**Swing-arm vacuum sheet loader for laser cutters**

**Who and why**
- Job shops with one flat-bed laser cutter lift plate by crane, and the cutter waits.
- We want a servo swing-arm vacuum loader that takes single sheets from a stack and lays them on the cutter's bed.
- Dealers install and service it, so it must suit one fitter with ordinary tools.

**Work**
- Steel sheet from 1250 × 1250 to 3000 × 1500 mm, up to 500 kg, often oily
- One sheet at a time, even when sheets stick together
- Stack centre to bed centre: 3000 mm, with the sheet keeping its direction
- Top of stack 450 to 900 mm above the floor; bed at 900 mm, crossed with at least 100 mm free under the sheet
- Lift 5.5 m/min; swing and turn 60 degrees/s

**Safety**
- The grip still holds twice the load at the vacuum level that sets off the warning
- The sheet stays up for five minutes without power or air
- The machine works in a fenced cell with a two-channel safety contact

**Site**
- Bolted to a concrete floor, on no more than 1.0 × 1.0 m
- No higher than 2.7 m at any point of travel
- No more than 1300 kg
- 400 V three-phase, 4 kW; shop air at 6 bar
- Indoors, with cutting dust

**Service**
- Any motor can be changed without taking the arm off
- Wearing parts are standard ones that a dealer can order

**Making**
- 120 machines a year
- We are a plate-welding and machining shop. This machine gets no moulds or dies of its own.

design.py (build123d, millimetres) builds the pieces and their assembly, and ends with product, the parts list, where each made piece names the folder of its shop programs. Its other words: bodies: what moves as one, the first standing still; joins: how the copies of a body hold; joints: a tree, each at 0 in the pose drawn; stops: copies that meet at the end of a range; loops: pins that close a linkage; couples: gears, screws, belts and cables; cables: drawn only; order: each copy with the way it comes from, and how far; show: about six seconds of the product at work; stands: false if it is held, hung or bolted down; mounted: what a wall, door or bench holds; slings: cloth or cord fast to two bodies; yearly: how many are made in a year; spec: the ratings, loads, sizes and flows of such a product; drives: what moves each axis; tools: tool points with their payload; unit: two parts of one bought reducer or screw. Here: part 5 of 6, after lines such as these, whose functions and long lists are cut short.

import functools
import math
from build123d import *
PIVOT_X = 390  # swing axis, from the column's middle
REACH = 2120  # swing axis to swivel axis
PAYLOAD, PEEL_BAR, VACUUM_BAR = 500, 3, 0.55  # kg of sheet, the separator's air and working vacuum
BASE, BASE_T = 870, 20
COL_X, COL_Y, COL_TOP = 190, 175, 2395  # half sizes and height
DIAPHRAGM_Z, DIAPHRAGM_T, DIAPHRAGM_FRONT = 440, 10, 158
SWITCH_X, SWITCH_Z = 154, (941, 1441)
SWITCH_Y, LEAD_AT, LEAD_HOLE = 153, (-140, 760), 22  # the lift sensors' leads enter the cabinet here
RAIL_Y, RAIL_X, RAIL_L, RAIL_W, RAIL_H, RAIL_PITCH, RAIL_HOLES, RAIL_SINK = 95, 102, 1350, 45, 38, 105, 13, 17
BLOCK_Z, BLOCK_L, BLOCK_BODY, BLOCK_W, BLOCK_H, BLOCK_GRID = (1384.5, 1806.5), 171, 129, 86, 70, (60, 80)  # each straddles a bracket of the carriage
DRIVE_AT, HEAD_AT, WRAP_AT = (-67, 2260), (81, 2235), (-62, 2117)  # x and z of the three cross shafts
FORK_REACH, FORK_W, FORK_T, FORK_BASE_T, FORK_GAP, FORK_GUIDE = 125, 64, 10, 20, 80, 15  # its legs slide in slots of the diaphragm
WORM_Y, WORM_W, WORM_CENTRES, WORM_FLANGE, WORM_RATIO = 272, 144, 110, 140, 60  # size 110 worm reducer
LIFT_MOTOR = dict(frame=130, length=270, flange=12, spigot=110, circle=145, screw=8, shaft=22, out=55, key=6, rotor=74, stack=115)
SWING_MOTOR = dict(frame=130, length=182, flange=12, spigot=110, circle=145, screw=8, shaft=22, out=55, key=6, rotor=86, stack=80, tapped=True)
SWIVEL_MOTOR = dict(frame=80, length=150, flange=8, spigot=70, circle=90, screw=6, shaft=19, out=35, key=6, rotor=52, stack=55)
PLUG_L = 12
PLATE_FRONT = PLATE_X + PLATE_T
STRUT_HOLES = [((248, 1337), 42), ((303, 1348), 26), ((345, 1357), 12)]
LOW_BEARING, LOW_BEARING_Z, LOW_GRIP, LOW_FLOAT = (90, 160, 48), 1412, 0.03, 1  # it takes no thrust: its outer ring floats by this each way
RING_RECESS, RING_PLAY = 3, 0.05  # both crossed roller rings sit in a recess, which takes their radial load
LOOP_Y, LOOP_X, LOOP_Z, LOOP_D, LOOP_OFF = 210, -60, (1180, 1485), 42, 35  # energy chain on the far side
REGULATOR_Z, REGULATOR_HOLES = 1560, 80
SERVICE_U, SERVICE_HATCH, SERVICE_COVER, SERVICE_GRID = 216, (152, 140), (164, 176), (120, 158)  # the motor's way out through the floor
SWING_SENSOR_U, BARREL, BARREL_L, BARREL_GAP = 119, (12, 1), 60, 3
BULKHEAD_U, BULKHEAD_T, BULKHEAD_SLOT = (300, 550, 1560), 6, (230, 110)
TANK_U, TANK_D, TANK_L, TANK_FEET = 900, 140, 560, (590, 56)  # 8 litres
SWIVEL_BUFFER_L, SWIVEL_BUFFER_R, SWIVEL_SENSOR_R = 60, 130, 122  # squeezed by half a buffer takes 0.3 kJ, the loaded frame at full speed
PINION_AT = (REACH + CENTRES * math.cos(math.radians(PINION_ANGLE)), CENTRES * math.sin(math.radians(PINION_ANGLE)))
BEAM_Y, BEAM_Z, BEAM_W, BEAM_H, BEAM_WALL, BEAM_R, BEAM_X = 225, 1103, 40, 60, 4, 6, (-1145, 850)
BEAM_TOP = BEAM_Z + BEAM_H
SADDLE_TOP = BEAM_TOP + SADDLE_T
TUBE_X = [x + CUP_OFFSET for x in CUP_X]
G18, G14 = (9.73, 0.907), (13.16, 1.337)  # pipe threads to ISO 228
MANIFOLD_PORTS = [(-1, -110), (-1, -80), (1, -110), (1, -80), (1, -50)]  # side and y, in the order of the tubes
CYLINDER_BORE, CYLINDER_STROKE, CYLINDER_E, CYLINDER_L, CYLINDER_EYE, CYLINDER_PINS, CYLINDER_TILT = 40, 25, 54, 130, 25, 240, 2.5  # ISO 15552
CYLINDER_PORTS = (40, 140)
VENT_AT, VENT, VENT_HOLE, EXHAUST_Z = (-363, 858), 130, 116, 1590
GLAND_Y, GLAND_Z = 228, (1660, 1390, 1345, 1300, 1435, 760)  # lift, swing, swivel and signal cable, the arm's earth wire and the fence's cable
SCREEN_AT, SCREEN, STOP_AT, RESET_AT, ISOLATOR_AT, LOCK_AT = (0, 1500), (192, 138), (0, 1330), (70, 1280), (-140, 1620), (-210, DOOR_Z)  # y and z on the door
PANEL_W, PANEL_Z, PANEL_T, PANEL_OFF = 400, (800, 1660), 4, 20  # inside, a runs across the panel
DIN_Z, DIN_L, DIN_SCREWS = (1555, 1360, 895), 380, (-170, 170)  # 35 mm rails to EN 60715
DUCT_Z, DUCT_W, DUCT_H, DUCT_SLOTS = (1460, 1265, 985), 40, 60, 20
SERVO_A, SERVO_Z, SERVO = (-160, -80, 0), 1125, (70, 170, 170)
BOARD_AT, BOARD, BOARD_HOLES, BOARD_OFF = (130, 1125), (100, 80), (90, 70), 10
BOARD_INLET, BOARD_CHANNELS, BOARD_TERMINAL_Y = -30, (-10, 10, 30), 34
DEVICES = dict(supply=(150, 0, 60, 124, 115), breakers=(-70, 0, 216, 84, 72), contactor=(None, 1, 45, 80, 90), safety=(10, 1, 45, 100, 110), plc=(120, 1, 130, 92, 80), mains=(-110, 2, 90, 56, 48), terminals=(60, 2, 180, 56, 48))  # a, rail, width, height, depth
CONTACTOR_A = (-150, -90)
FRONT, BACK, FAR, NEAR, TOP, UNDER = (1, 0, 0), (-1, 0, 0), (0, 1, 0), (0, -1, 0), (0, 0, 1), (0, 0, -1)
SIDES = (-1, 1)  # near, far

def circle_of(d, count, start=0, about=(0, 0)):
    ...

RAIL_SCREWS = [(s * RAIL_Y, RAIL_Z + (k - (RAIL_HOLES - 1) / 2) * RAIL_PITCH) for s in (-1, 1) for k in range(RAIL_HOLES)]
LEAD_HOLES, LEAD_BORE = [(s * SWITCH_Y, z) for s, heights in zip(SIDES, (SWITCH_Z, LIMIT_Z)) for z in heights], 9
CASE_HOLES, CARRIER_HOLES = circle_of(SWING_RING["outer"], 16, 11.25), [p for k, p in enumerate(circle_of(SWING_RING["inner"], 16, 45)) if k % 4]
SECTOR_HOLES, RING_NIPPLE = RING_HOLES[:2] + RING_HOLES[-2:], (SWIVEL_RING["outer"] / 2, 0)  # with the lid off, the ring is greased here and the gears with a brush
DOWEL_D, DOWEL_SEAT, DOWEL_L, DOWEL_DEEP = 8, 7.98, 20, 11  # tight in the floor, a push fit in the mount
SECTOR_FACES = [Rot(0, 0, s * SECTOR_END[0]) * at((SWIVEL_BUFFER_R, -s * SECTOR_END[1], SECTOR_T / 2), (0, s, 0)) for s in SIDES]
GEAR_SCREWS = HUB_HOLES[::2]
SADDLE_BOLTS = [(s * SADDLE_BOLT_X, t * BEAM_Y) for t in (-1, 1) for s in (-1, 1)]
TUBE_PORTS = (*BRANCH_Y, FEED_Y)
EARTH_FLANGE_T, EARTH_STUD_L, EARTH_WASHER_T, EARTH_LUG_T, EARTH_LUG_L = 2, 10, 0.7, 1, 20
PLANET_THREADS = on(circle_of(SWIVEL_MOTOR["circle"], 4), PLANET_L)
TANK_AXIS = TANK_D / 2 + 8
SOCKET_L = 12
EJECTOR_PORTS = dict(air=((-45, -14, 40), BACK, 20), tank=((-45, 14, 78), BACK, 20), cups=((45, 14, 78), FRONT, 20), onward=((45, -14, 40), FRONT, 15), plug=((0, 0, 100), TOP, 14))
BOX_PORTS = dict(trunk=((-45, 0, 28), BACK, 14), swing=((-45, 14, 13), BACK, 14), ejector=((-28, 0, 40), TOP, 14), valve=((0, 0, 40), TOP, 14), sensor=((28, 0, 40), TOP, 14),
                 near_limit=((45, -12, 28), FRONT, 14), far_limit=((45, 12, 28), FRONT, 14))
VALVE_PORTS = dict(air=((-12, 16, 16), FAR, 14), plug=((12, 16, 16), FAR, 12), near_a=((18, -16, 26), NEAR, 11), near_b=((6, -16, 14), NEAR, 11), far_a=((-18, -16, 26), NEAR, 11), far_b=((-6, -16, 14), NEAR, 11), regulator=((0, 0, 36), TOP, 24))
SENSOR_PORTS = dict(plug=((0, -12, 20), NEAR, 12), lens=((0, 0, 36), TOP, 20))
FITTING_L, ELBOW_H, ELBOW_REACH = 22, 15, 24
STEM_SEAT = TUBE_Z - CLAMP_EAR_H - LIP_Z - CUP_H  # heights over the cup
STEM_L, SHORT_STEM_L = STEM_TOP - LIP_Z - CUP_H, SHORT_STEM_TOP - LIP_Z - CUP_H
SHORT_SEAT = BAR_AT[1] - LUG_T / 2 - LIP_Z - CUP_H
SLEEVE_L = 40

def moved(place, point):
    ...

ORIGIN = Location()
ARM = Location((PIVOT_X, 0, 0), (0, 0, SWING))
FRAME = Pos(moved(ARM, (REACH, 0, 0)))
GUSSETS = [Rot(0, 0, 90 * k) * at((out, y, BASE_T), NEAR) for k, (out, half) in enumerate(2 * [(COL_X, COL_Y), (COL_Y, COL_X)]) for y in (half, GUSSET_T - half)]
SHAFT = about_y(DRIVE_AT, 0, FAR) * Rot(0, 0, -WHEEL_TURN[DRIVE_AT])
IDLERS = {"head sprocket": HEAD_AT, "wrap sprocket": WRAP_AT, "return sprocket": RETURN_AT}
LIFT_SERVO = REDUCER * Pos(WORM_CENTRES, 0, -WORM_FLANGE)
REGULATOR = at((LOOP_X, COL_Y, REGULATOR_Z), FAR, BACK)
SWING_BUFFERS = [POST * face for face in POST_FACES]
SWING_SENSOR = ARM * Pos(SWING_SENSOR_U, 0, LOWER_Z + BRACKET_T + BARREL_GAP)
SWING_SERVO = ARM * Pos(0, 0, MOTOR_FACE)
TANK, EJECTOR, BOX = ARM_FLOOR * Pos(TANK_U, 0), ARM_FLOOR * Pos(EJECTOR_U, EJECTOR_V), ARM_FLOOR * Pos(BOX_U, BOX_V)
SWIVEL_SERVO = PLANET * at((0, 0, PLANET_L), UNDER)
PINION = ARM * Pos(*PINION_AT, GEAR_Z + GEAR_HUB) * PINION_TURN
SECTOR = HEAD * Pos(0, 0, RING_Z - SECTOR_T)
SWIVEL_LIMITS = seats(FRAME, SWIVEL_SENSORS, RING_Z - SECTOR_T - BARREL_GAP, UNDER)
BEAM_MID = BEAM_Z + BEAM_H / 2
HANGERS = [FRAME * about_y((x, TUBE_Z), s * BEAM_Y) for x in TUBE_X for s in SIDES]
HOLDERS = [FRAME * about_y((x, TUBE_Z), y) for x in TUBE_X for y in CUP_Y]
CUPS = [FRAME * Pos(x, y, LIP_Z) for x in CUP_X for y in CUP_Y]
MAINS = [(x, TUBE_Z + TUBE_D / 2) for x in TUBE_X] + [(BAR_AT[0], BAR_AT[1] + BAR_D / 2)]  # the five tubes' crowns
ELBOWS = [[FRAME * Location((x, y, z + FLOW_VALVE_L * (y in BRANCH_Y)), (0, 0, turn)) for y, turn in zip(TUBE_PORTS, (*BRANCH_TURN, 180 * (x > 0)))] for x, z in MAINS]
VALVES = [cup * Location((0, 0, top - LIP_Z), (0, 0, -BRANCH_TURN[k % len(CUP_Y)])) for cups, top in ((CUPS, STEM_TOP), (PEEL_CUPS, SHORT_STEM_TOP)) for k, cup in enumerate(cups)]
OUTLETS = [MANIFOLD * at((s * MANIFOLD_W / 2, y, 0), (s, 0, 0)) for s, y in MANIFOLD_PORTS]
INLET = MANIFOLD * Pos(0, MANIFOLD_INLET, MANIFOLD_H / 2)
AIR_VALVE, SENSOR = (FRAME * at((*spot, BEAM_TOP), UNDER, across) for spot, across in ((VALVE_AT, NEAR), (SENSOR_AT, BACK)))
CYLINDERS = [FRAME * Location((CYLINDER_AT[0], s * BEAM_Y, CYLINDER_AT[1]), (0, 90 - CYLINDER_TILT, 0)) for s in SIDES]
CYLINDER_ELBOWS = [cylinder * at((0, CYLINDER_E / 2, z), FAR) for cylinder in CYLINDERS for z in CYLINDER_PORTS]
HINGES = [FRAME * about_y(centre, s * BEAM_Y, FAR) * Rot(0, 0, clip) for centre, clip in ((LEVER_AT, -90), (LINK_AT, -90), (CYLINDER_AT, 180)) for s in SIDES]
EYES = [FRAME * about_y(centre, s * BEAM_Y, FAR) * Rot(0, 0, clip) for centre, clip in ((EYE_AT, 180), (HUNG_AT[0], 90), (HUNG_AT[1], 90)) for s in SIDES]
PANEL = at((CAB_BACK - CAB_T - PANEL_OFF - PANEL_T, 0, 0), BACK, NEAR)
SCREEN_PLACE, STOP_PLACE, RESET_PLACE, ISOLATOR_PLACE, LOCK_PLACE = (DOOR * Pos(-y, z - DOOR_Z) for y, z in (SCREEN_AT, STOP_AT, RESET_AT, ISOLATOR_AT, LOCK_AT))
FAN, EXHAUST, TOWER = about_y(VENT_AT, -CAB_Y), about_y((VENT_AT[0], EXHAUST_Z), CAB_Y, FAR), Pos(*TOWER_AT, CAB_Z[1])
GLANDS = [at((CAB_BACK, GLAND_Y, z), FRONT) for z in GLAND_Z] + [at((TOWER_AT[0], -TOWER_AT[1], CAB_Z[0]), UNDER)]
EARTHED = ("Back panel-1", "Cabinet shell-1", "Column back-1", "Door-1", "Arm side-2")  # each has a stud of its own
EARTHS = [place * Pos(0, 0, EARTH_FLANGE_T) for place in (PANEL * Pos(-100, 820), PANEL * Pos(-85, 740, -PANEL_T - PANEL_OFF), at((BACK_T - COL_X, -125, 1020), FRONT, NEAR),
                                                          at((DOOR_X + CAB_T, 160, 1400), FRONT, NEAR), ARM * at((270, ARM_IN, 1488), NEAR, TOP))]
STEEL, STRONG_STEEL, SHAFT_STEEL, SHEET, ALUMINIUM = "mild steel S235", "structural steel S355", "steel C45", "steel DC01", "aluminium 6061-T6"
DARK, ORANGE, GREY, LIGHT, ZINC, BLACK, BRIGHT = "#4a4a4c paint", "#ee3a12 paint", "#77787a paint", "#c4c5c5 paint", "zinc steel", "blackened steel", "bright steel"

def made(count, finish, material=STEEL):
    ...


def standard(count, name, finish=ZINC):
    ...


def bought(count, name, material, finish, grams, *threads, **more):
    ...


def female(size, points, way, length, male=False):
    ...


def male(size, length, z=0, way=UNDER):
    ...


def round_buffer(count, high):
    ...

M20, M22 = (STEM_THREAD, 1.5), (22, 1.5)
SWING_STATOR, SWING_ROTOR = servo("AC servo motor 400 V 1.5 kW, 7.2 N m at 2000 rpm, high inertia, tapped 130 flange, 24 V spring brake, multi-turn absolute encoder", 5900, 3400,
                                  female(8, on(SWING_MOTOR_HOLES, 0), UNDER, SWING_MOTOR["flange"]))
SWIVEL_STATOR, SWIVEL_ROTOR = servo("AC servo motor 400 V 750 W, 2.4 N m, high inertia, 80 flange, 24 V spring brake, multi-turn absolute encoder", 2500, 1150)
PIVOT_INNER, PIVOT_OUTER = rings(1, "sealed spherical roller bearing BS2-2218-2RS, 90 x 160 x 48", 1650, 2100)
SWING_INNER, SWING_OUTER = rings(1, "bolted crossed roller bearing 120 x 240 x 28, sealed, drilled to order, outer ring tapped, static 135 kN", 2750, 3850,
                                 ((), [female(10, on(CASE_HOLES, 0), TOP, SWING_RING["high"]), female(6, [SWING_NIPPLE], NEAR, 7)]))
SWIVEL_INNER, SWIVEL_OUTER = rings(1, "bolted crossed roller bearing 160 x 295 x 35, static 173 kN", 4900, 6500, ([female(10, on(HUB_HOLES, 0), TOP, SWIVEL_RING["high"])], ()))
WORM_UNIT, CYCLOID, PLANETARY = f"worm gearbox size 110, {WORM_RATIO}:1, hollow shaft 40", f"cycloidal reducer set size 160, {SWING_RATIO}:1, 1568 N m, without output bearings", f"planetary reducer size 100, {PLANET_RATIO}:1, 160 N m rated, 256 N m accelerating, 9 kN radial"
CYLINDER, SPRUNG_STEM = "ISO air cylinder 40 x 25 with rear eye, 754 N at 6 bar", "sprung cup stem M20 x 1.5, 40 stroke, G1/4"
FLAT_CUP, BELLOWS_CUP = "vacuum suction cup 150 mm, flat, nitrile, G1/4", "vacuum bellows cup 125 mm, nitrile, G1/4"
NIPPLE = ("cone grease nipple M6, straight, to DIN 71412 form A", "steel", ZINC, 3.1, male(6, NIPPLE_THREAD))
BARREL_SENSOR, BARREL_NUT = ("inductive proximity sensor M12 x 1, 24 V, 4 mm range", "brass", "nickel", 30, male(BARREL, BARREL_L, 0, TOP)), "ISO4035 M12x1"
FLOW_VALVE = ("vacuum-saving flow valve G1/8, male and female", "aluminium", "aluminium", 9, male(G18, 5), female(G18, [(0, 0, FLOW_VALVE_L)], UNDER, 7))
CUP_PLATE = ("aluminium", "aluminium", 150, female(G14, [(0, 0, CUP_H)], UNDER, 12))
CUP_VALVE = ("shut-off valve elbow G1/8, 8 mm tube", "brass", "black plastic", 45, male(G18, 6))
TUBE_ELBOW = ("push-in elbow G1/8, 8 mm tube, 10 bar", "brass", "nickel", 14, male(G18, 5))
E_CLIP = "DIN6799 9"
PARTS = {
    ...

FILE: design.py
    "arm": {
        "Root tube": made(1, ORANGE, STRONG_STEEL), "Top hub": made(1, ORANGE, STRONG_STEEL), "Low hub": made(1, ORANGE, STRONG_STEEL), "Arm side": made(2, ORANGE), "Swing dog": made(2, ORANGE), "Arm deck": made(1, ORANGE), "Arm floor": made(1, ORANGE),
        "Bulkhead": made(len(BULKHEAD_U), ORANGE), "Long cover": made(1, ORANGE, SHEET), "Short cover": made(1, ORANGE, SHEET), "Service cover": made(1, ORANGE, SHEET), "Cover screw": standard(8, "ISO7380 M5x10", BLACK),
        "Head back": made(1, ORANGE), "Head floor": made(1, ORANGE), "Head side": made(2, ORANGE), "Neck": made(1, ORANGE), "Tie bar": made(1, ORANGE), "Head lid": made(1, ORANGE, SHEET), "Lid screw": standard(3, "ISO7380 M5x12"),
        "Pivot bearing outer ring": PIVOT_OUTER, "Pivot circlip": bought(1, "bore circlip DIN 472 160 x 4, groove 165 x 4.15", "spring steel", BLACK, 133), "Swing bearing inner ring": SWING_INNER,
        "Cycloid carrier": bought(1, CYCLOID, "steel", "steel", 10300), "Carrier screw": standard(len(CARRIER_HOLES), "ISO4762 M10x130", BLACK), "Swing motor stator": SWING_STATOR, "Swing motor screw": standard(4, "ISO4762 M8x160", BLACK),
        "Swing sensor": bought(1, *BARREL_SENSOR), "Swing sensor nut": standard(1, BARREL_NUT),
        "Vacuum reservoir": bought(1, "vacuum reservoir 8 l with feet, 12 mm port", "steel", "blue paint", 4300), "Reservoir screw": standard(4, "ISO4762 M8x12"),
        "Vacuum ejector": bought(1, "multi-stage vacuum ejector 24 V 3 W, 350 l/min, with bistable suck and release valve, check valve, filter and vacuum switch", "aluminium", "aluminium", 850),
        "Distribution box": bought(1, "sensor distribution box 24 V 4 A, M12 sockets", "PBT", "black plastic", 220), "Ejector screw": standard(4, "ISO4762 M5x12"),
        "Swivel bearing outer ring": SWIVEL_OUTER, "Swivel bearing screw": standard(8, "ISO4762 M10x40", BLACK), "Head grease nipple": bought(1, *NIPPLE),
        "Swivel stop": made(1, DARK), "Swivel buffer": round_buffer(2, SWIVEL_BUFFER_L), "Swivel stop screw": standard(len(SECTOR_HOLES), "ISO4762 M10x80", BLACK),
        "Motor mount": made(1, "aluminium", ALUMINIUM), "Mount dowel": standard(2, f"ISO2338 {DOWEL_D}x{DOWEL_L}", BRIGHT), "Mount screw": standard(2, "ISO4762 M10x70"),
        "Planetary housing": bought(1, PLANETARY, "steel", BLACK, 4700, female(6, PLANET_THREADS, UNDER, 14)), "Planetary screw": standard(4, "ISO4762 M8x30"),
        "Swivel motor stator": SWIVEL_STATOR, "Swivel motor screw": standard(4, "ISO4762 M6x20"),
    },
    "swing rotor": {"Cycloid input": bought(1, CYCLOID, "steel", BRIGHT, 1000), "Swing motor rotor": SWING_ROTOR},
    "pinion": {"Planetary carrier": bought(1, PLANETARY, "steel", BRIGHT, 1550), "Pinion": made(1, BLACK, SHAFT_STEEL), "Pinion set screw": standard(1, "ISO4026 M5x10", BLACK)},
    "swivel rotor": {"Planetary sun": bought(1, PLANETARY, "steel", BRIGHT, 700), "Swivel motor rotor": SWIVEL_ROTOR},
    "frame": {
        "Swivel bearing inner ring": SWIVEL_INNER, "Ring gear": made(1, BLACK, SHAFT_STEEL), "Ring gear screw": standard(len(GEAR_SCREWS), "ISO4762 M10x55", BLACK),
        "Hub flange": made(1, ORANGE), "Swivel dog": made(1, ORANGE), "Hub screw": standard(12, "ISO4762 M10x80", BLACK), "Hub web": made(2, ORANGE), "Hub fin": made(4, ORANGE), "Saddle": made(1, ORANGE),
        "Swivel sensor": bought(2, *BARREL_SENSOR), "Swivel sensor nut": standard(2, BARREL_NUT),
        "Beam": made(2, GREY, STRONG_STEEL), "Beam plug": bought(4, "tube end plug for tube 60 x 40 x 4", "polyethylene", "black plastic", 14), "Beam shoe": made(4, GREY),
        "Hanger sleeve": bought(len(HANGERS), "spacer sleeve 10.5 x 16 x 56", "steel", ZINC, 50), "Saddle sleeve": bought(len(SADDLE_BOLTS), "spacer sleeve 13 x 22 x 56", "steel", ZINC, 109),
        "Saddle washer": bought(4, "heavy washer DIN 6340 13 x 35 x 5, hardened", "steel", BLACK, 33), "Saddle bolt": standard(4, "ISO4017 M12x110", BLACK), "Saddle nut": standard(4, "ISO7040 M12"),
        "Cross tube": made(len(TUBE_X), ZINC, STRONG_STEEL), "Tube plug": bought(2 * len(TUBE_X), "sealing plug for tube 38 x 4", "aluminium", "aluminium", 33),
        "Tube hanger": made(len(HANGERS), "aluminium", ALUMINIUM), "Hanger washer": standard(len(HANGERS), "ISO7089 M10"), "Hanger bolt": standard(len(HANGERS), "ISO4017 M10x80"),
        "Cup holder": made(len(HOLDERS), "aluminium", ALUMINIUM), "Clamp screw": standard(len(HOLDERS + HANGERS), "ISO4762 M6x25", BLACK),
        "Lock knob": bought(len(HOLDERS), "clamping knob 25, M8 x 40, nylon tip", "steel", "black plastic", 28, male(8, 40, 40)),
        "Stem sleeve": bought(len(CUPS), SPRUNG_STEM, "brass", "nickel", 80, male(M20, SLEEVE_L, STEM_SEAT, TOP)),
        "Stem plunger": bought(len(CUPS), SPRUNG_STEM, "steel", "chrome", 150, male(G14, 10), female(G18, [(0, 0, STEM_L)], UNDER, 8)), "Stem nut": standard(len(CUPS), "ISO4035 M20x1.5"),
        "Flat cup plate": bought(len(CUPS), FLAT_CUP, *CUP_PLATE), "Flat cup": bought(len(CUPS), FLAT_CUP, "nitrile rubber", "black rubber", 330),
        "Cup valve": bought(len(CUPS), *CUP_VALVE), "Flow valve": bought(len(CUPS), *FLOW_VALVE), "Tube elbow": bought(len(TUBE_X) * len(TUBE_PORTS), *TUBE_ELBOW),
        "Manifold": made(1, "aluminium", ALUMINIUM), "Manifold screw": standard(2, "ISO4762 M6x40"), "Manifold plug": bought(1, "screw plug G1/4 with seal", "brass", "nickel", 15, male(G14, 10)),
        "Inlet fitting": bought(1, "push-in fitting G1/4, 12 mm tube, 10 bar", "brass", "nickel", 32, male(G14, 6)), "Outlet fitting": bought(len(OUTLETS), "push-in fitting G1/8, 8 mm tube, 10 bar", "brass", "nickel", 14, male(G18, 6)),
        "Separator valve": bought(1, f"5/2 solenoid valve 24 V 2 W with twin outlets, 10 bar, and pressure regulator set to {PEEL_BAR} bar", "aluminium", "aluminium", 210),
        "Sheet sensor": bought(1, "laser distance sensor 24 V 1 W, 50 to 500 mm", "ABS", "black plastic", 45), "Valve screw": standard(4, "ISO4762 M5x12"),
        "Separator cheek": made(4, GREY), "Cheek sleeve": bought(2, "spacer sleeve 8.4 x 13 x 40", "steel", ZINC, 24), "Cheek screw": standard(2, "ISO4762 M8x65", BLACK), "Cheek nut": standard(2, "ISO7040 M8"),
        "Hinge pin": made(len(HINGES), ZINC, SHAFT_STEEL), "Hinge clip": standard(len(HINGES), E_CLIP, BLACK),
    },
    "separator": {
        "Separator bar": made(1, GREY, STRONG_STEEL), "Bar plug": bought(2, "sealing plug for tube 25 x 4", "aluminium", "aluminium", 11), "Separator hanger": made(4, GREY), "Cup lug": made(3, GREY),
        "Short stem": bought(3, "rigid cup stem M20 x 1.5, G1/4", "brass", "nickel", 170, male(G14, 10), male(M20, 22, SHORT_SEAT, TOP), female(G18, [(0, 0, SHORT_STEM_L)], UNDER, 8)), "Short stem nut": standard(3, "ISO4035 M20x1.5"),
        "Bellows cup plate": bought(3, BELLOWS_CUP, *CUP_PLATE), "Bellows cup": bought(3, BELLOWS_CUP, "nitrile rubber", "black rubber", 220), "Edge cup valve": bought(3, *CUP_VALVE), "Edge flow valve": bought(3, *FLOW_VALVE), "Bar elbow": bought(len(TUBE_PORTS), *TUBE_ELBOW),
    },
    ("near lever", "far lever"): {"Separator lever": made(2, GREY)},
    ("near link", "far link"): {"Separator link": made(2, GREY)},
    ("near lever", "far lever", "near link", "far link"): {"Lever boss": made(4, GREY), "Lever bush": bought(8, "flanged wrapped bronze bush 12 x 14 x 12, flange 20 x 1", "bronze", "bronze", 5.6)},
    ("near barrel", "far barrel"): {
        "Cylinder barrel": bought(2, CYLINDER, "aluminium", "#a4a5a6 paint", 760, female(G14, [(0, CYLINDER_E / 2, z) for z in CYLINDER_PORTS], NEAR, 10)),
        "Cylinder elbow": bought(4, "push-in elbow G1/4, 6 mm tube, with flow control", "brass", "nickel", 22, male(G14, 5)),
    },
    ("near rod", "far rod"): {
        "Cylinder rod": bought(2, CYLINDER, "steel", "chrome", 250, male((12, 1.25), 24, CYLINDER_PINS - 55, TOP)),
        "Clevis": bought(2, "clevis DIN 71752 12 x 24, M12 x 1.25", "steel", BLACK, 120, female((12, 1.25), [(0, 0, -55)], TOP, 31)),
    },
    ("near rod", "far rod", *4 * ["separator"]): {"Clevis pin": bought(len(EYES), "clevis pin 12 x 28, grooved", "steel", ZINC, 28), "Clevis clip": standard(len(EYES), E_CLIP, BLACK)},
    (*3 * ["column"], "door", "arm"): {
        "Earth stud": bought(len(EARTHS), "flanged earthing weld stud M6 x 10", STEEL, "copper", 5, male(6, EARTH_STUD_L, 0, TOP)), "Earth lock washer": bought(len(EARTHS), "serrated lock washer DIN 6798 A 6.4", "spring steel", ZINC, 0.4),
        "Earth lug": bought(len(EARTHS), "ring terminal lug M6, 4 to 6 mm2", "copper", "tin", 2), "Earth nut": standard(len(EARTHS), "ISO4032 M6"),
    },
}
COUNT = {name: count for parts in PARTS.values() for name, (count, _) in parts.items()}


def each(name, *numbers):
    return [f"{name}-{k}" for k in numbers or range(1, COUNT[name] + 1)]


def copies(*names):
    return [copy for name in names for copy in ([name] if isinstance(name, str) and name not in COUNT else each(name) if isinstance(name, str) else name)]


def share(name, k, of):
    """The k-th of so many equal shares of a piece's copies."""
    size = COUNT[name] // of
    return each(name)[k * size:(k + 1) * size]


BODIES = {}
for key, parts in PARTS.items():
    owners = key if isinstance(key, tuple) else (key,)
    for k, body in enumerate(owners):
        BODIES.setdefault(body, []).extend(copy for name in parts for copy in share(name, k, len(owners)))


def joined(kind, first, second):
    """Each of the first to each of the second."""
    return [[a, b, kind] for a in copies(*first) for b in copies(*second)]


def paired(kind, first, second):
    """The copies of first, shared evenly among those of second."""
    first, second = copies(first), copies(second)
    return [[a, second[k * len(second) // len(first)], kind] for k, a in enumerate(first)]


# Welds are fillets with a throat of half the thinner plate, and are not drawn
# On the carriage the throat is 8 at the brackets, 6 at cheeks, rib and post, and 4 at struts and strikers, so that every screw head has bare plate under it
# Column, carriage, arm and hub are stress-relieved, and their seats are then cut on a boring mill; those of one axis in one clamping
SIDE_PLATES = ["Near side", "Far side"]
JOINS = [
    *joined("weld", [*SIDE_PLATES, "Column back", "Column front", "Gusset"], ["Base plate"]), *joined("weld", ["Column back", "Column front", "Diaphragm", "Rail wall"], SIDE_PLATES),
    *joined("weld", ["Diaphragm"], ["Column back"]), *joined("weld", ["Stop plate"], ["Rail wall"]), *paired("weld", each("Stop plate", 1, 3, 2, 4), copies(*SIDE_PLATES)), *paired("weld", "Cleat", copies(*SIDE_PLATES)),
    *([gusset, f"{SIDE_PLATES[place.position.Y > 0]}-1", "weld"] for gusset, place in zip(each("Gusset"), GUSSETS)), *paired("weld", "Fork leg", "Fork base"),
    *paired("press", "Drive bearing inner ring", "Drive shaft"), *paired("press", "Idler bearing outer ring", "Idler sprocket"), *paired("snap", "Axle circlip", "Fork axle"),
    *joined("press", ["Sprocket key", "Reducer key"], ["Drive shaft"]), ["Reducer circlip-1", "Drive shaft-1", "snap"], ["Torque bush-1", "Torque arm-1", "press"], ["Pivot bearing inner ring-1", "Pivot pin-1", "press"],
    *joined("weld", ["Upper bracket", "Lower bracket", "Carriage cheek", "Carriage rib", "Carriage strut", "Striker"], ["Carriage plate"]), *joined("weld", ["Upper bracket", "Lower bracket", "Carriage rib"], ["Carriage cheek"]),
    *joined("weld", ["Carriage strut"], ["Lower bracket"]), *joined("weld", ["Buffer post"], ["Lower bracket", "Carriage rib"]), *joined("weld", ["Hood skirt"], ["Hood top"]), ["Strut grommet-1", "Carriage strut-2", "press"],
    *joined("glue", ["Lower bellows", "Upper bellows"], ["Carriage plate"]), ["Lower bellows-1", "Column front-1", "glue"], ["Upper bellows-1", "Top cap-1", "glue"],  # self-adhesive hook-and-loop tape, so that they come off for chain and rails
    *joined("weld", ["Top hub", "Low hub", "Arm side", "Arm deck"], ["Root tube"]), ["Arm floor-1", "Low hub-1", "weld"], *joined("weld", ["Arm deck", "Arm floor", "Bulkhead", "Head back"], ["Arm side"]),
    *joined("weld", ["Bulkhead", "Head back"], ["Arm deck", "Arm floor"]), *joined("weld", ["Head back", "Head floor", "Tie bar"], ["Head side"]), *joined("weld", ["Neck", "Head back"], ["Head floor"]),
    *paired("weld", "Swing dog", "Arm side"), ["Swivel dog-1", "Hub flange-1", "weld"],
    ["Pivot circlip-1", "Low hub-1", "snap"], *joined("press", ["Mount dowel"], ["Head floor"]), *([stud, plate, "weld"] for stud, plate in zip(each("Earth stud"), EARTHED)),
    *joined("weld", ["Hub web"], ["Hub flange", "Saddle"]), *joined("weld", ["Hub fin"], ["Saddle"]), *paired("weld", "Hub fin", "Hub web"), *paired("weld", "Separator cheek", "Beam"),
    *paired("press", "Beam plug", "Beam"), *paired("glue", "Tube plug", "Cross tube"), *paired("glue", "Bar plug", "Separator bar"), *paired("clamp", "Tube hanger", "Cross tube"), *paired("clamp", "Cup holder", "Cross tube"),
    *paired("snap", "Hinge clip", "Hinge pin"), *paired("snap", "Clevis clip", "Clevis pin"), *joined("weld", ["Separator hanger", "Cup lug"], ["Separator bar"]), *paired("weld", "Lever boss", copies("Separator lever", "Separator link")), *paired("press", "Lever bush", "Lever boss"),
    *joined("weld", ["Cabinet end", "Lower hinge half"], ["Cabinet shell"]), *joined("weld", ["Upper hinge half"], ["Door"]), *joined("snap", ["Filter fan", "Exhaust filter"], ["Cabinet shell"]), ["Touch screen-1", "Door-1", "snap"],
    *joined("press", ["Lead grommet"], ["Cabinet shell", "Column back"]), *joined("press", ["Sensor grommet"], ["Rail wall"]), ["Door gasket-1", "Door-1", "glue"], *paired("snap", "Door pin clip", "Door pin"),
    *joined("snap", ["Power supply", "Circuit breakers"], ["DIN rail-1"]), *joined("snap", ["Contactor", "Safety relay", "PLC"], ["DIN rail-2"]), *joined("snap", ["Mains terminals", "Terminal row"], ["DIN rail-3"]),
]


# ================================================================ order of assembly
def put(*names, way=TOP, far=500, **more):
    return {"put": copies(*names), "from": list(way), "travel": far, **more}


def led(names, *moves, **more):
    """Put in along several straight moves, given from its place outward as way and length."""
    return {"put": copies(*names), "path": [[c * length for c in way] for way, length in moves], **more}


def group(name, *steps):
    return {"group": name, "steps": list(steps)}


ALONG, ACROSS = ((ARM * Pos(*way)).position - ARM.position for way in (FRONT, FAR))
HIGH = COL_TOP + 500


def idler(k):
    name = list(IDLERS)[k]
    return group(name, put(f"Idler sprocket-{k + 1}"), *(put(f"Idler bearing inner ring-{2 * k + n}", f"Idler bearing outer ring-{2 * k + n}", way=way, far=50) for n, way in ((1, NEAR), (2, FAR))))


def fork():
    return group("return fork", put("Fork base"), put("Fork leg-1", way=NEAR), put("Fork leg-2", way=FAR), idler(2), put("@return sprocket"), put("Fork spacer"),
                 put("Fork axle", way=NEAR), put("Axle circlip-1", way=NEAR), put("Axle circlip-2", way=FAR))


def sucker(k, stems, plates, cups):
    return group(f"{cups} {k}", put(*(f"{name}-{k}" for name in (plates, cups))), put(*(f"{name}-{k}" for name in stems)))


def cross_tube(k):
    """A tube with its clamps slid on, its elbows and its three cups."""
    holders, hangers = share("Cup holder", k, len(TUBE_X)), share("Tube hanger", k, len(TUBE_X))
    mine = lambda name: share(name, k, len(TUBE_X))
    numbers = [int(copy.split("-")[1]) for copy in holders]
    return group(f"cross tube {k + 1}", put(f"Cross tube-{k + 1}"), put(holders[1], way=FAR, far=600), put(hangers[0], way=NEAR), put(hangers[1], way=FAR), put(holders[0], way=NEAR), put(holders[2], way=FAR),
                 put(each("Clamp screw", *numbers, *(len(HOLDERS) + int(copy.split("-")[1]) for copy in hangers))), put(mine("Tube plug")[0], way=NEAR), put(mine("Tube plug")[1], way=FAR), put(mine("Flow valve")), put(mine("Tube elbow")),
                 *(step for n in numbers for step in (sucker(n, ("Stem sleeve", "Stem plunger"), "Flat cup plate", "Flat cup"), put(f"@Flat cup {n}", way=UNDER))), put(mine("Stem nut")), put(mine("Cup valve"), mine("Lock knob")))


def beam(k):
    return group(f"beam {k + 1}", put(f"Beam-{k + 1}"), put(f"Separator cheek-{2 * k + 1}", way=NEAR), put(f"Separator cheek-{2 * k + 2}", way=FAR), put(f"Beam plug-{2 * k + 1}", way=BACK), put(f"Beam plug-{2 * k + 2}", way=FRONT),
                 put(*(share(name, k, 2) for name in ("Cheek sleeve", "Hanger sleeve"))), put(share("Saddle sleeve", k, 2), way=UNDER), put(share("Cheek screw", k, 2), way=NEAR), put(share("Cheek nut", k, 2), way=FAR))


def cylinder(k):
    return group(f"cylinder {k}", put(f"Cylinder barrel-{k}", f"Cylinder rod-{k}"), put(f"Clevis-{k}", way=tuple(CYLINDERS[0].z_axis.direction)), put(share("Cylinder elbow", k - 1, 2), way=FAR))


def rocker(k, copy):
    return group(f"rocker {k}", put(copy), put(f"Lever boss-{k}", way=NEAR), put(f"Lever bush-{2 * k - 1}", way=NEAR), put(f"Lever bush-{2 * k}", way=FAR))


def earth(k, *moves):
    """The stud is welded on; washer, lug and nut follow it."""
    return [led([f"Earth {name}-{k}"], *moves) for name in ("stud", "lock washer", "lug", "nut")]


UNDER_BLOCKS = [k + 1 for k, (_, z) in enumerate(RAIL_SCREWS) if any(abs(z - at_z) < BLOCK_L / 2 + 10 for at_z in BLOCK_Z)]
KEY_WAY = tuple(SHAFT.x_axis.direction)
COLUMN_STEPS = [
    put("Base plate"), put("Far side"), put("Column back", way=BACK), put("Diaphragm", "Rail wall", way=NEAR), put("Near side", way=NEAR), put("Column front", "Stop plate", way=FRONT), put("Cleat"),
    put(each("Gusset", 1, 2, 5, 6), far=HIGH), put(each("Gusset", 3, 4, 7, 8), far=HIGH),
    fork(), led(["@return fork"], (TOP, DIAPHRAGM_T + FORK_GUIDE + 2), (BACK, 160), (TOP, HIGH)), put("Take-up nut", way=BACK), led(["Take-up screw"], (UNDER, 100), (BACK, 500)), *earth(3, (FRONT, 40), (TOP, HIGH)),
    *(step for k in (1, 0) for step in (idler(k), put("@" + list(IDLERS)[k]), led([share("Idler spacer", k, 2)], (TOP, 1 + 120 * k), (FRONT, 500)), put(f"Idler axle-{k + 1}", way=NEAR))),
    put(each("Axle cap", 1, 3), way=NEAR), put(each("Axle cap", 2, 4), way=FAR),
    put(share("Axle cap screw", 0, 4), share("Axle cap screw", 2, 4), way=NEAR), put(share("Axle cap screw", 1, 4), share("Axle cap screw", 3, 4), way=FAR),
    put("Drive sprocket"), group("drive shaft", put("Drive shaft"), put("Sprocket key", way=KEY_WAY), put("Drive bearing inner ring-2", "Drive bearing outer ring-2", way=FAR)), put("@drive shaft", way=FAR, far=700),
    put("Drive spacer", way=NEAR), put("Drive bearing inner ring-1", "Drive bearing outer ring-1", way=NEAR),
    put("Bearing flange-1", way=NEAR), put("Bearing flange-2", way=FAR), put(share("Flange screw", 0, 2), way=NEAR), put(share("Flange screw", 1, 2), way=FAR), put("Reducer key", way=KEY_WAY),
    group("lift drive", put("Worm housing", "Worm wheel", "Worm"), put("Torque arm", way=NEAR), put("Reducer screw", "Torque bush", way=FAR), put("Lift motor stator", "Lift motor rotor", way=UNDER), put("Lift motor screw", way=UNDER)),
    put("@lift drive", way=FAR), put("Reducer circlip", "Torque bolt", way=FAR),
    led([each("Lift buffer", 1, 2)], (TOP, 20), (FRONT, 500)), led([each("Lift buffer", 3, 4)], (UNDER, 20), (FRONT, 500)),
    *(group(f"guide {k + 1}", put(f"Guide rail-{k + 1}", share("Guide block", k, 2))) for k in range(2)), put("@guide 1", way=FRONT), put("@guide 2", way=FRONT),
    put([copy for copy in each("Rail screw") if copy not in each("Rail screw", *UNDER_BLOCKS)], way=FRONT), put(each("Rail screw", *UNDER_BLOCKS), way=FRONT, aside={copy: [0, 0, RAIL_PITCH + 15] for copy in each("Guide block")}),
    put("Sensor grommet", way=FRONT), put("Lift sensor", way=FRONT), put(each("Lift sensor screw", 1, 2), way=NEAR), put(each("Lift sensor screw", 3, 4), "Locking bolt", way=FAR),
    put("Chain anchor", way=FRONT), {"put": ["Chain-1"], "in_place": "wound"}, put("Take-up cover", way=BACK), put("Take-up cover screw", way=BACK),
    put("Port cover", way=NEAR), put("Port screw", way=NEAR), put("Top cap"), put("Top cap screw"), put("Fixed loop end", "Filter regulator", way=FAR), put("Fixed loop screw", "Regulator screw", way=FAR),
]
CARRIAGE_STEPS = [
    group("carriage", put("Carriage plate"), put("Carriage cheek", way=FRONT), put("Lower bracket", "Upper bracket", "Carriage rib", way=FRONT), put("Carriage strut", way=UNDER), put("Striker", way=BACK), put("Buffer post", way=FRONT), put("Strut grommet", way=FAR)),
    put("@carriage", way=FRONT), put("Block screw", "Anchor screw", each("Carriage grease nipple", 1, 2, 3, 4), way=FRONT), put("Upper bellows", way=FRONT), led(["Lower bellows"], (FRONT, 500)),
    *(put(*names, way=tuple(buffer.z_axis.direction)) for k, buffer in enumerate(SWING_BUFFERS) for names in ([f"Swing buffer-{k + 1}"], share("Swing buffer screw", k, 2))),
    group("loop arm", put("Loop arm"), put("Moving loop end", way=BACK), put("Moving loop screw", way=BACK)), put("@loop arm", way=FAR), put("Loop arm screw", way=FRONT),
]
ARM_STEPS = [
    group("arm", put("Root tube"), put("Top hub"), put("Low hub", way=UNDER), put("Arm floor", way=ALONG), put("Bulkhead"), put("Arm deck", way=ALONG), put("Arm side-1", way=-ACROSS), put("Arm side-2", way=ACROSS),
          put("Swing dog-1", way=-ACROSS), put("Swing dog-2", way=ACROSS),
          put("Head back", way=ALONG), put("Head floor", way=ALONG), put("Neck", way=UNDER), put("Tie bar"), put("Head side-1", way=-ACROSS), put("Head side-2", way=ACROSS), *earth(5, (-ACROSS, 70), (-ALONG, 40), (UNDER, 400)),
          put("Pivot bearing inner ring", "Pivot bearing outer ring", way=UNDER), put("Pivot circlip", way=UNDER),
          put("Swing bearing inner ring", "Swing bearing outer ring"), put("Vacuum reservoir", "Vacuum ejector", "Distribution box"), put("Reservoir screw", "Ejector screw"),
          put("Swivel bearing inner ring", "Swivel bearing outer ring", way=UNDER), put("Swivel bearing screw", way=UNDER),
          group("swivel stop", put("Swivel stop"), *(put(copy, way=tuple((SECTOR * face).z_axis.direction)) for copy, face in zip(each("Swivel buffer"), SECTOR_FACES))), put("@swivel stop", way=UNDER), put("Swivel stop screw", way=UNDER),
          put("Ring gear"), put("Ring gear screw", "Mount dowel", "Head grease nipple"), put("Motor mount"), put("Mount screw"),
          group("swivel drive", put("Planetary housing", "Planetary carrier", "Planetary sun"), put("Pinion", way=UNDER), put("Pinion set screw", way=tuple(PINION.y_axis.direction)), put("Swivel motor stator", "Swivel motor rotor"), put("Swivel motor screw")),
          put("@swivel drive"), put("Planetary screw")),
    led(["@arm"], (UNDER, RING_RECESS + 0.5), (FRONT, 500)), put("Pivot pin", way=UNDER), put("Pivot pin screw", way=UNDER), put("Cycloid case", "Cycloid carrier", "Cycloid input"), put("Cycloid case screw", "Carrier screw", "Hood pillar"),
    put("Carriage grease nipple-5", way=FAR), led(["Swing motor stator", "Swing motor rotor"], (UNDER, SWING_MOTOR["out"] + 5), (ALONG, SERVICE_U), (UNDER, 600)), put("Swing motor screw"),
    *(led([name], (TOP, 40), (ALONG, SERVICE_U - SWING_SENSOR_U), (UNDER, 400)) for name in ("Swing sensor", "Swing sensor nut")),
    group("hood", put("Hood top"), put("Hood skirt", way=UNDER)), put("@hood", far=800), put("Hood screw"), led(["Short cover"], (TOP, 20), (-ALONG, 60), (TOP, 500)), put("Long cover", "Head lid"), put(each("Cover screw", 1, 2, 3, 4), each("Lid screw", 1, 2)), put("Lid screw-3", way=ALONG),
    put("Service cover", way=UNDER), put(each("Cover screw", 5, 6, 7, 8), way=UNDER),
]
FRAME_STEPS = [
    group("frame", put("Saddle"), put("Hub web"), put("Hub fin", "Hub flange"), put("Swivel dog"), put("Swivel sensor"), led(["Swivel sensor nut"], (UNDER, 50), (BACK, 300)),
          *(step for k in range(2) for step in (beam(k), put(f"@beam {k + 1}", way=UNDER))), put("Beam shoe", way=UNDER), put("Saddle washer"), put("Saddle bolt"), put("Saddle nut", way=UNDER),
          *(step for k in range(len(TUBE_X)) for step in (cross_tube(k), put(f"@cross tube {k + 1}", way=UNDER))), put("Hanger washer"), put("Hanger bolt"),
          group("separator", put("Separator bar"), put(each("Separator hanger", 1, 2), way=NEAR), put(each("Separator hanger", 3, 4), way=FAR), put("Cup lug", way=FRONT),
                *(step for k, copy in enumerate(copies("Separator lever", "Separator link"), 1) for step in (rocker(k, copy), put(f"@rocker {k}", way=FRONT))),
                led([each("Clevis pin", 3, 4, 5, 6)], (NEAR, 60), (TOP, 300)), put(each("Clevis clip", 3, 4, 5, 6), way=BACK),
                put("Bar plug-1", way=NEAR), put("Bar plug-2", way=FAR), put("Edge flow valve"), put("Bar elbow"),
                *(step for n in (1, 2, 3) for step in (sucker(n, ("Short stem",), "Bellows cup plate", "Bellows cup"), put(f"@Bellows cup {n}", way=UNDER))), put("Short stem nut"), put("Edge cup valve")),
          put("@separator", way=FRONT), cylinder(1), put("@cylinder 1"), cylinder(2), put("@cylinder 2"),
          led([each("Hinge pin", 2, 4, 6), "Clevis pin-2"], (NEAR, 100), (TOP, 500)), put(each("Hinge pin", 1, 3, 5), "Clevis pin-1", way=NEAR),
          put(each("Hinge clip", 1, 2, 3, 4), way=FRONT), put(each("Hinge clip", 5, 6), each("Clevis clip", 1, 2))),
    put("@frame", way=UNDER), put("Hub screw", way=UNDER),
    group("manifold", put("Manifold"), put("Inlet fitting"), put("Manifold plug", way=NEAR), put(each("Outlet fitting", 1, 2), way=BACK), put(each("Outlet fitting", 3, 4, 5), way=FRONT)),
    put("@manifold", way=UNDER), put("Separator valve", "Sheet sensor", way=UNDER), put("Manifold screw", "Valve screw", way=UNDER),
]
CABINET_STEPS = [
    group("cabinet", put("Cabinet shell"), put("Cabinet end-1", way=UNDER), put("Cabinet end-2"), put("Lower hinge half", way=FAR), put("Exhaust filter", way=FAR), put("Filter fan", "Fan wheel", way=NEAR),
          put(each("Cable gland")[:-1], way=FRONT), put(each("Cable gland")[-1], way=UNDER), put("Signal tower"), led([each("Gland nut")[:-2]], (BACK, 50), (NEAR, 100), (BACK, 400)),
          led([each("Gland nut")[-2]], (TOP, 60), (BACK, 400)), led([each("Gland nut")[-1]], (UNDER, 60), (BACK, 400)), *earth(2, (BACK, 400)),
          led(["Braking resistor"], (NEAR, 100), (BACK, 400)), put("Resistor screw", way=FAR), led(["Resistor nut"], (NEAR, 100), (BACK, 400))),
    put("Cabinet bar", way=BACK), put("@cabinet", way=BACK), put("Panel pillar", "Lead grommet", way=BACK),
    group("panel", put("Back panel"), *earth(1, (BACK, 100)), put("DIN rail", "Wire duct", "Servo drive", "Board pillar", way=BACK), put("Gear screw", "Brake board", way=BACK),
          put("Board screw", "Power supply", "Circuit breakers", "Contactor", "Safety relay", "PLC", "Mains terminals", "Terminal row", way=BACK), put("Wire duct lid", way=BACK)),
    put("@panel", way=BACK), put("Panel screw", way=BACK),
    group("door", put("Door"), put("Upper hinge half", way=FAR), *earth(4, (FRONT, 100)), put("Door gasket", way=FRONT),
          put("Touch screen", "Emergency stop", "Reset button", "Isolator knob", "Door lock", way=BACK), put("Stop contacts", "Reset contacts", "Isolator contacts", "Door lock nut", way=FRONT), put("Door lock cam", way=FRONT)),
    led(["@door"], (FAR, 20), (BACK, 300)), put("Door pin", far=100), put("Door pin clip", way=FAR),
]


# ================================================================ cables and hoses
def leg(body, place, *points):
    """Corners of a run, in the coordinates of place; a fourth number is the radius there."""
    return [(body, Vector(moved(place, p[:3])), p[3] if len(p) > 3 else None) for p in points]


def port(body, place, ports, name, straight):
    """From a unit's socket straight out."""
    point, way, _ = ports[name]
    return leg(body, place, *([a + b * length for a, b in zip(point, way)] for length in (SOCKET_L, SOCKET_L + straight)))


def mouth(body, place, straight, way=FRONT, start=(ELBOW_REACH, 0, ELBOW_H)):
    return leg(body, place, start, [a + b * straight for a, b in zip(start, way)])

def cable(d, finish, *legs):
    """A run along the corners, each rounded to four diameters."""
    corners = [corner for some in legs for corner in some]
    ways = [(b[1] - a[1]).normalized() for a, b in zip(corners, corners[1:])]
    lengths = [(b[1] - a[1]).length for a, b in zip(corners, corners[1:])]
    wishes = [0, *((r or 4 * d) * math.tan(math.radians(a.get_angle(b)) / 2) for (_, _, r), a, b in zip(corners[1:], ways, ways[1:])), 0]
    fits = [min(1, length / max(a + b, 1e-6)) for length, a, b in zip(lengths, wishes, wishes[1:])]
    marks = [(corners[0][0], corners[0][1], ways[0])]
    for k, (body, point, _) in enumerate(corners[1:-1], 1):
        cut = wishes[k] * min(fits[k - 1], fits[k])
        marks += [(body, point - ways[k - 1] * cut, ways[k - 1]), (body, point + ways[k] * cut, ways[k])]
    marks.append((corners[-1][0], corners[-1][1], ways[-1]))
    marks = [mark for mark, after in zip(marks, [*marks[1:], None]) if not after or (after[1] - mark[1]).length > 0.5]
    return {"d": d, "finish": finish, "through": [[body, [round(c, 2) for c in point], [round(c, 4) for c in way]] for body, point, way in marks]}


def beside(corners, offset):
    """The same run, so far off its middle."""
    ways = [(b[1] - a[1]).normalized() for a, b in zip(corners, corners[1:])]
    off, run = Vector(offset), []
    for (body, point, r), before, after in zip(corners, [ways[0], *ways], [*ways, ways[-1]]):
        mitre = off - before * (off.dot(before + after) / before.dot(before + after))
        run.append((body, point + mitre, r and r - (off.dot((after - before * after.dot(before)).normalized()) if (after - before).length > 0.01 else 0)))
        off = mitre - after * mitre.dot(after)
    return run


MOVING_X, LOOP_BOTTOM, STRUT_WAY = PLATE_FRONT - LOOP_OFF, 940, STRUT_HOLES[0][0]
LOOP_R, TRUNK_R, TRUNK_OFF, WINDOW_Z, OVER_TANK, UNDER_LID = (MOVING_X - LOOP_X) / 2, 45, 6.6, 1503, 1620, 1800
LOOP_BEND = leg("carriage", ORIGIN, (LOOP_X, LOOP_Y, LOOP_BOTTOM, LOOP_R), (MOVING_X, LOOP_Y, LOOP_BOTTOM, LOOP_R))
TRUNK = [*leg("column", ORIGIN, (LOOP_X, LOOP_Y, LOOP_Z[0] + 50)), *LOOP_BEND,
         *leg("carriage", ORIGIN, (MOVING_X, LOOP_Y, LOOP_Z[1] + 120, TRUNK_R), (STRUT_WAY[0], LOOP_Y, LOOP_Z[1] + 120, TRUNK_R), (STRUT_WAY[0], LOOP_Y, STRUT_WAY[1], TRUNK_R), (STRUT_WAY[0], 20, STRUT_WAY[1], TRUNK_R), (PIVOT_X, 0, 1270, TRUNK_R), (PIVOT_X, 0, LOW_BEARING_Z + 30))]
SWING_RUN, SWIVEL_RUN, SIGNAL_RUN, AIR_RUN = (beside(TRUNK, (s * TRUNK_OFF, t * TRUNK_OFF, 0)) for s, t in ((1, 1), (-1, 1), (-1, -1), (1, -1)))
GREY_CABLE, BLACK_CABLE, EARTH_WIRE, BLUE_HOSE, BLACK_HOSE = "grey rubber", "black rubber", "green rubber", "blue plastic", "black plastic"


def inside(*points):
    return leg("column", PANEL, *points)


def from_drive(k, depth):
    """Out of a servo drive, along the far wall and through its gland."""
    return inside((SERVO_A[k], DRIVE_BOTTOM, depth), (SERVO_A[k], DRIVE_BOTTOM - 55, depth), (-GLAND_Y, DRIVE_BOTTOM - 55, depth), (-GLAND_Y, GLAND_Z[k], depth))


def into_loop(run, z):
    return [*leg("column", ORIGIN, (run[0][1].X, GLAND_Y, z)), *run]


def out_of_window(run):
    return [("arm", Vector(run[-1][1].X, run[-1][1].Y, WINDOW_Z), None)]


def terminal(name, a, side):
    """Where a wire enters a device on the rails, from above (1) or below (-1)."""
    _, rail, _, high, _ = DEVICES[name]
    return (a, DIN_Z[rail] + side * high / 2)


def ducted(start, end, *ducts, depth, lane=0, d=4, finish="blue rubber"):
    """A wire from terminal to terminal through one duct, or through two and round their near ends."""
    turns = [(PANEL_W / 2 + depth / 2, DUCT_Z[k]) for k in ducts] if len(ducts) > 1 else []
    return cable(d, finish, inside(*((*p, depth) for p in (start, (start[0], DUCT_Z[ducts[0]] + lane), *turns, (end[0], DUCT_Z[ducts[-1]] + lane), end))))


def to_door(k, d, finish, start, duct, z, *end):
    """From a terminal through a duct, up the hinge side, and in a hanging loop over to the door, which it crosses at height z."""
    a, low, depth = 12 * k - PANEL_SIDE, DUCT_Z[duct], 10 + 5.5 * k
    way = [(*start, depth), (start[0], low, depth), (-PANEL_SIDE, low, depth), *[(-PANEL_SIDE, DUCT_Z[0], depth)] * (duct > 0), (a, DUCT_Z[0], DOOR_LOOP[0]), (a, DOOR_LOOP_Z, DOOR_LOOP[0])]
    return cable(d, finish, inside(*way), leg("door", PANEL, (a, DOOR_LOOP_Z, DOOR_LOOP[1]), (a, z, DOOR_LOOP[1])), *end)


def lug(k, body, straight):
    """Into the lug on an earth stud."""
    return mouth(body, EARTHS[k], straight, FAR, (0, EARTH_LUG_L, EARTH_WASHER_T + 3))[::-1]


def sensor_lead(k):
    """From a lift sensor through the rail wall, down the column's back and into the cabinet."""
    (y, z), x, (off, rise) = LEAD_HOLES[k], -122 + 10 * k, circle_of(11, 4, 20)[k]
    across = [(x, y, LEAD_AT[1] + 40)] * (y > 0)
    return cable(5, GREY_CABLE, leg("column", ORIGIN, (SWITCH_X - 30, y, z), (x, y, z), *across, (x, LEAD_AT[0] + off, LEAD_AT[1] + rise)),
                 inside((-LEAD_AT[0] - off, LEAD_AT[1] + rise, 25 + rise), (*terminal("terminals", -LEAD_AT[0] - off, -1), 25 + rise)))


def branch(k):
    """From a tube to a cup's valve, bowed so that the sprung stem can rise its whole stroke."""
    body = "frame" if k < len(CUPS) else "separator"
    start, end = mouth(body, ELBOWS[k // 3][k % 3], 18), mouth(body, VALVES[k], 18)
    return cable(8, BLACK_HOSE, start, [(body, (start[1][1] + end[1][1]) / 2 + Vector(0, 0, 30), None)] * (k < len(CUPS)), end[::-1])


def feed(k):
    """From the manifold, behind the near beam, to a tube."""
    s, x, z = MANIFOLD_PORTS[k][0], MAINS[k][0], BEAM_MID + (12, 0, -12, 0, 12)[k]
    body = "frame" if k < len(TUBE_X) else "separator"
    behind = [(s * 150, -188, z), (x - s * 150, -188, z)] if abs(x) > 400 else []
    return cable(8, BLACK_HOSE, mouth("frame", OUTLETS[k], 35, TOP, (0, 0, FITTING_L)), leg("frame", FRAME, *behind), mouth(body, ELBOWS[k][-1], 40)[::-1])


def cylinder_hose(k):
    x = (FRAME.inverse() * CYLINDER_ELBOWS[k]).position.X
    y, z = (-BEAM_Y, BEAM_Y)[k // 2] + CYLINDER_E / 2 + ELBOW_H, BEAM_MID - 8 * (k % 2)
    way = [(360 - 20 * (k % 2), y + 10, z)] if k < 2 else [(340 + 15 * (k % 2), 170, BEAM_Z - 15), (400 + 15 * (k % 2), y, BEAM_Z - 15), (470, y, z)]
    return cable(6, BLACK_HOSE, port("frame", AIR_VALVE, VALVE_PORTS, ("near_a", "near_b", "far_a", "far_b")[k], 60 + 15 * (k % 2)), leg("frame", FRAME, *way, (x, y, z)), mouth(("near barrel", "far barrel")[k // 2], CYLINDER_ELBOWS[k], 5)[:1])


PANEL_SIDE, TOWER_FOOT, FAN_FRAME = PANEL_W / 2 + 14, moved(PANEL.inverse() * TOWER, (0, 0, -12)), moved(PANEL.inverse() * FAN, (VENT_HOLE / 2 - 2, 0, -50))
DOOR_LOOP, DOOR_LOOP_Z = (140, 225), 1250
DRIVE_TOP, DRIVE_BOTTOM = (SERVO_Z + s * SERVO[1] / 2 for s in (1, -1))
BOARD_TOP, BOARD_BOTTOM = (BOARD_AT[1] + s * (BOARD_TERMINAL_Y + 5) for s in (1, -1))
# Mains, 3 x 400 V 16 A: gland, mains terminals, door isolator, breakers. C16 feeds the two contactors in series and the three servo drives, C4 the power supply.
# Earth: a wire from the earth terminals to a stud on each of back panel, cabinet, column, door and arm; each motor has the earth core of its own cable.
# 24 V 10 A from the power supply, through three of the single-pole breakers: PLC with touch screen and signal tower; safety relay with contactor coils and brakes; terminal row with fan, sensors and the drives' logic.
# Lift (4.7 A, held to 7 A), swing (4.2 A, 13 A) and swivel motor (2.1 A, 6.5 A): each on its own drive by one hybrid cable, 4 x 1.5 mm2 with a brake pair and an encoder pair.
# Brakes, 24 V 1 A each: the drives' brake outputs switch the three relays of the brake board, whose supply passes the safety relay; its suppressors let the brakes shut fast.
# The drives share their DC link. Lowering the payload returns 0.4 kW for 8 s, which the lift drive's chopper puts into the braking resistor; its thermal switch goes to that drive.
# Emergency stop, in series with the cell's fence by the yellow cable: two channels to the safety relay, which stops the drives, takes their torque off and drops both contactors.
# The relay is reset by the button on the door, through both contactors' mirror contacts, and reports to the PLC.
# The ejector's bistable valve and check valve keep the vacuum through a stop or a power cut.
# PLC inputs: the four lift sensors (reference, slow-down and both limits) by the terminal row; vacuum switch, sheet sensor and the limit sensors of swing and swivel by the signal cable, which also feeds the arm's distribution box.
# PLC outputs: the ejector's suck and release coils and the separator valve by the signal cable; signal tower.
# Vacuum: ejector and reservoir, manifold, five tubes, and for each cup a hand valve and a flow valve, which shuts if the cup comes off the sheet.
CABLES = [
    cable(LOOP_D, BLACK_HOSE, leg("column", ORIGIN, (LOOP_X, LOOP_Y, LOOP_Z[0] + 25)), LOOP_BEND, leg("carriage", ORIGIN, (MOVING_X, LOOP_Y, LOOP_Z[1] + 25))),  # energy chain
    cable(11, BLACK_CABLE, from_drive(0, 150), leg("column", ORIGIN, (-120, GLAND_Y, GLAND_Z[0]), (DRIVE_AT[0] + WORM_CENTRES, WORM_Y, GLAND_Z[0])), leg("column", LIFT_SERVO, (0, 0, -LIFT_MOTOR["length"] - PLUG_L))),
    cable(11, BLACK_CABLE, from_drive(1, 130), into_loop(SWING_RUN, GLAND_Z[1]), leg("arm", SWING_SERVO, (0, 0, -SWING_MOTOR["length"] - 40), (0, 0, -SWING_MOTOR["length"] - PLUG_L))),
    cable(10, BLACK_CABLE, from_drive(2, 110), into_loop(SWIVEL_RUN, GLAND_Z[2]), out_of_window(SWIVEL_RUN),
          leg("arm", ARM, (150, 0, WINDOW_Z), (380, 0, WINDOW_Z + 20), (500, 0, OVER_TANK), (1920, 20, OVER_TANK), (1920, 60, UNDER_LID), (*PINION_AT, UNDER_LID)), leg("arm", SWIVEL_SERVO, (0, 0, -SWIVEL_MOTOR["length"] - PLUG_L))),
    cable(7, GREY_CABLE, inside((*terminal("plc", 140, -1), 50), (140, GLAND_Z[3] - 6, 50), (140, GLAND_Z[3] - 6, 100), (-GLAND_Y, GLAND_Z[3], 100)), into_loop(SIGNAL_RUN, GLAND_Z[3]), out_of_window(SIGNAL_RUN),
          leg("arm", ARM, (150, 14, WINDOW_Z), (570, 36, WINDOW_Z), (640, 78, 1455), (1190, 78, 1455)), port("arm", BOX, BOX_PORTS, "trunk", 35)[::-1]),
    cable(12, BLUE_HOSE, mouth("column", REGULATOR, 55, BACK, (-30, 0, 40)), leg("column", ORIGIN, (LOOP_X + 85, LOOP_Y, 1350), (AIR_RUN[0][1].X, AIR_RUN[0][1].Y, 1280)), AIR_RUN, out_of_window(AIR_RUN),
          leg("arm", ARM, (150, -14, WINDOW_Z), (570, -34, WINDOW_Z), (640, -78, 1455), (1170, -78, 1455)), port("arm", EJECTOR, EJECTOR_PORTS, "air", 35)[::-1]),
    cable(12, BLACK_HOSE, mouth("arm", TANK, 18, FRONT, (TANK_L / 2 + 20, 0, TANK_AXIS)), port("arm", EJECTOR, EJECTOR_PORTS, "tank", 18)[::-1]),
    cable(12, BLACK_HOSE, port("arm", EJECTOR, EJECTOR_PORTS, "cups", 100), leg("arm", ARM, (REACH, -6, 1506)), mouth("frame", INLET, 80, TOP, (0, 0, FITTING_L))[::-1]),
    cable(8, BLUE_HOSE, port("arm", EJECTOR, EJECTOR_PORTS, "onward", 30), leg("arm", ARM, (1500, -24, 1500), (REACH + 20, -20, 1500)), leg("frame", FRAME, (30, 25, 1280)), port("frame", AIR_VALVE, VALVE_PORTS, "air", 75)[::-1]),
    cable(5, GREY_CABLE, port("arm", BOX, BOX_PORTS, "ejector", 90), port("arm", EJECTOR, EJECTOR_PORTS, "plug", 30)[::-1]),
    cable(5, GREY_CABLE, port("arm", BOX, BOX_PORTS, "valve", 45), leg("arm", ARM, (1480, 14, 1525), (REACH + 10, 14, 1525)), leg("frame", FRAME, (20, 12, 1280)), port("frame", AIR_VALVE, VALVE_PORTS, "plug", 70)[::-1]),
    cable(5, GREY_CABLE, port("arm", BOX, BOX_PORTS, "sensor", 28), leg("arm", ARM, (1480, 22, 1508), (REACH - 15, 16, 1508)), leg("frame", FRAME, (-15, 22, 1280), (45, 70, 1210), (45, 75, BEAM_TOP - 20)), port("frame", SENSOR, SENSOR_PORTS, "plug", 35)[::-1]),
    cable(5, GREY_CABLE, mouth("arm", SWING_SENSOR, 20, TOP, (0, 0, BARREL_L)), leg("arm", ARM, (260, 10, 1480), (570, 24, 1486), (630, 66, 1441), (1190, 66, 1441)), port("arm", BOX, BOX_PORTS, "swing", 35)[::-1]),
    *(cable(5, GREY_CABLE, port("arm", BOX, BOX_PORTS, name, 30), leg("arm", ARM, (1520, 22 + 5 * s, 1490), (1900, 12 * s - 12, 1485), (REACH - 35, 12 * s - 12, 1485)), leg("frame", FRAME, (-35, 12 * s + 10, SADDLE_TOP + 45)), mouth("frame", sensor, 27, TOP, (0, 0, BARREL_L))[::-1])
      for s, name, sensor in zip(SIDES, ("near_limit", "far_limit"), SWIVEL_LIMITS)),
    *(feed(k) for k in range(len(MAINS))),
    *(branch(k) for k in range(len(VALVES))),
    *(cylinder_hose(k) for k in range(len(CYLINDER_ELBOWS))),
    *(sensor_lead(k) for k in range(len(LEAD_HOLES))),
    cable(12, BLACK_CABLE, leg("column", ORIGIN, (-60, BASE / 2, BASE_T + 6), (-60, 230, BASE_T + 6), (-60, 230, 600)), leg("column", GLANDS[-1], (0, 0, 95), (0, 0, -40)), inside((-140, 810, 25), (*terminal("mains", -140, -1), 25))),  # mains
    cable(12, BLUE_HOSE, leg("column", ORIGIN, (-140, BASE / 2, BASE_T + 6), (-140, 290, BASE_T + 6), (-140, 290, REGULATOR_Z - 80)), mouth("column", REGULATOR, 50, FRONT, (30, 0, 40))[::-1]),  # shop air
    to_door(1, 9, BLACK_CABLE, terminal("mains", -140, 1), 2, ISOLATOR_AT[1] - 12, leg("door", ISOLATOR_PLACE, (-25, -12, -40))),
    to_door(3, 9, BLACK_CABLE, terminal("breakers", -160, -1), 0, ISOLATOR_AT[1] + 12, leg("door", ISOLATOR_PLACE, (-25, 12, -40))),
    cable(4, EARTH_WIRE, inside((*terminal("mains", -100, -1), 8)), lug(0, "column", 8)),
    cable(4, EARTH_WIRE, inside((*terminal("mains", -85, -1), 20), (-85, 790, 20)), lug(1, "column", 20)),
    cable(4, EARTH_WIRE, inside((*terminal("mains", -72, -1), 25), (-72, LEAD_AT[1], 25), (-LEAD_AT[0], LEAD_AT[1], 10)), leg("column", ORIGIN, (-150, *LEAD_AT)), lug(2, "column", 150)),
    to_door(4, 4, EARTH_WIRE, terminal("mains", -100, 1), 2, 1310, lug(3, "door", 25)),
    cable(7, EARTH_WIRE, inside((*terminal("mains", -80, 1), 36), (-80, 950, 36), (-PANEL_SIDE, 950, 70), (-PANEL_SIDE, GLAND_Z[4] - 40, 70), (-GLAND_Y, GLAND_Z[4], 70)), into_loop(TRUNK, GLAND_Z[4]),
          leg("arm", ARM, (0, 0, 1488), (120, 0, 1488)), lug(4, "arm", 60)),
    ducted(terminal("breakers", -120, -1), terminal("contactor", -160, 1), 0, depth=45, d=6, finish=BLACK_CABLE),
    ducted(terminal("contactor", -140, -1), terminal("contactor", -100, -1), 1, depth=45, lane=8, d=6, finish=BLACK_CABLE),
    *(ducted(terminal("contactor", -80, -1), (a - DUCT_SLOTS, DRIVE_TOP), 1, depth=24 + 7 * k, d=6, finish=BLACK_CABLE) for k, a in enumerate(SERVO_A)),
    ducted(terminal("breakers", -100, -1), terminal("supply", 140, -1), 0, depth=45, lane=-8, finish=BLACK_CABLE),
    ducted(terminal("breakers", -40, -1), terminal("plc", 100, 1), 0, depth=36),
    ducted(terminal("breakers", -60, -1), terminal("safety", 20, 1), 0, depth=28),
    *(ducted(terminal("safety", 0, 1), terminal("contactor", a + 10, 1), 0, depth=28 + 6 * k) for k, a in enumerate(CONTACTOR_A)),
    ducted(terminal("safety", 20, -1), (BOARD_AT[0] + BOARD_INLET, BOARD_TOP), 1, depth=16, lane=10),
    *(ducted((a + DUCT_SLOTS, DRIVE_TOP), (BOARD_AT[0] + x, BOARD_TOP), 1, depth=16, lane=-5 * k) for k, (a, x) in enumerate(zip(SERVO_A, BOARD_CHANNELS[::-1]))),  # brake contacts
    *(ducted((BOARD_AT[0] + x, BOARD_BOTTOM), (a + DUCT_SLOTS, DRIVE_BOTTOM), 2, depth=16, lane=5 * k) for k, (a, x) in enumerate(zip(SERVO_A, BOARD_CHANNELS[::-1]))),  # brake pairs
    *(ducted(terminal("plc", 80, -1), (a, DRIVE_TOP), 1, depth=49, lane=-5 * k, finish=GREY_CABLE) for k, a in enumerate(SERVO_A)),  # fieldbus
    *(ducted(terminal("safety", 0, -1), (a, DRIVE_TOP), 1, depth=44, lane=-5 * k, d=3, finish="yellow rubber") for k, a in enumerate(SERVO_A[:2])),  # safe torque off
    cable(3, "yellow rubber", inside((*terminal("safety", 0, -1), 38), (SERVO_A[2], DRIVE_TOP, 38))),
    *(ducted(terminal("terminals", 20 * k, 1), (a - DUCT_SLOTS, DRIVE_BOTTOM), 2, depth=30, lane=-5 * k, d=3) for k, a in enumerate(SERVO_A)),  # the drives' logic supply
    *(ducted((a, DRIVE_BOTTOM), (b, DRIVE_BOTTOM), 2, depth=40 + 6 * k, lane=-10, d=5, finish=BLACK_CABLE) for k, (a, b) in enumerate(zip(SERVO_A, SERVO_A[1:]))),  # shared DC link
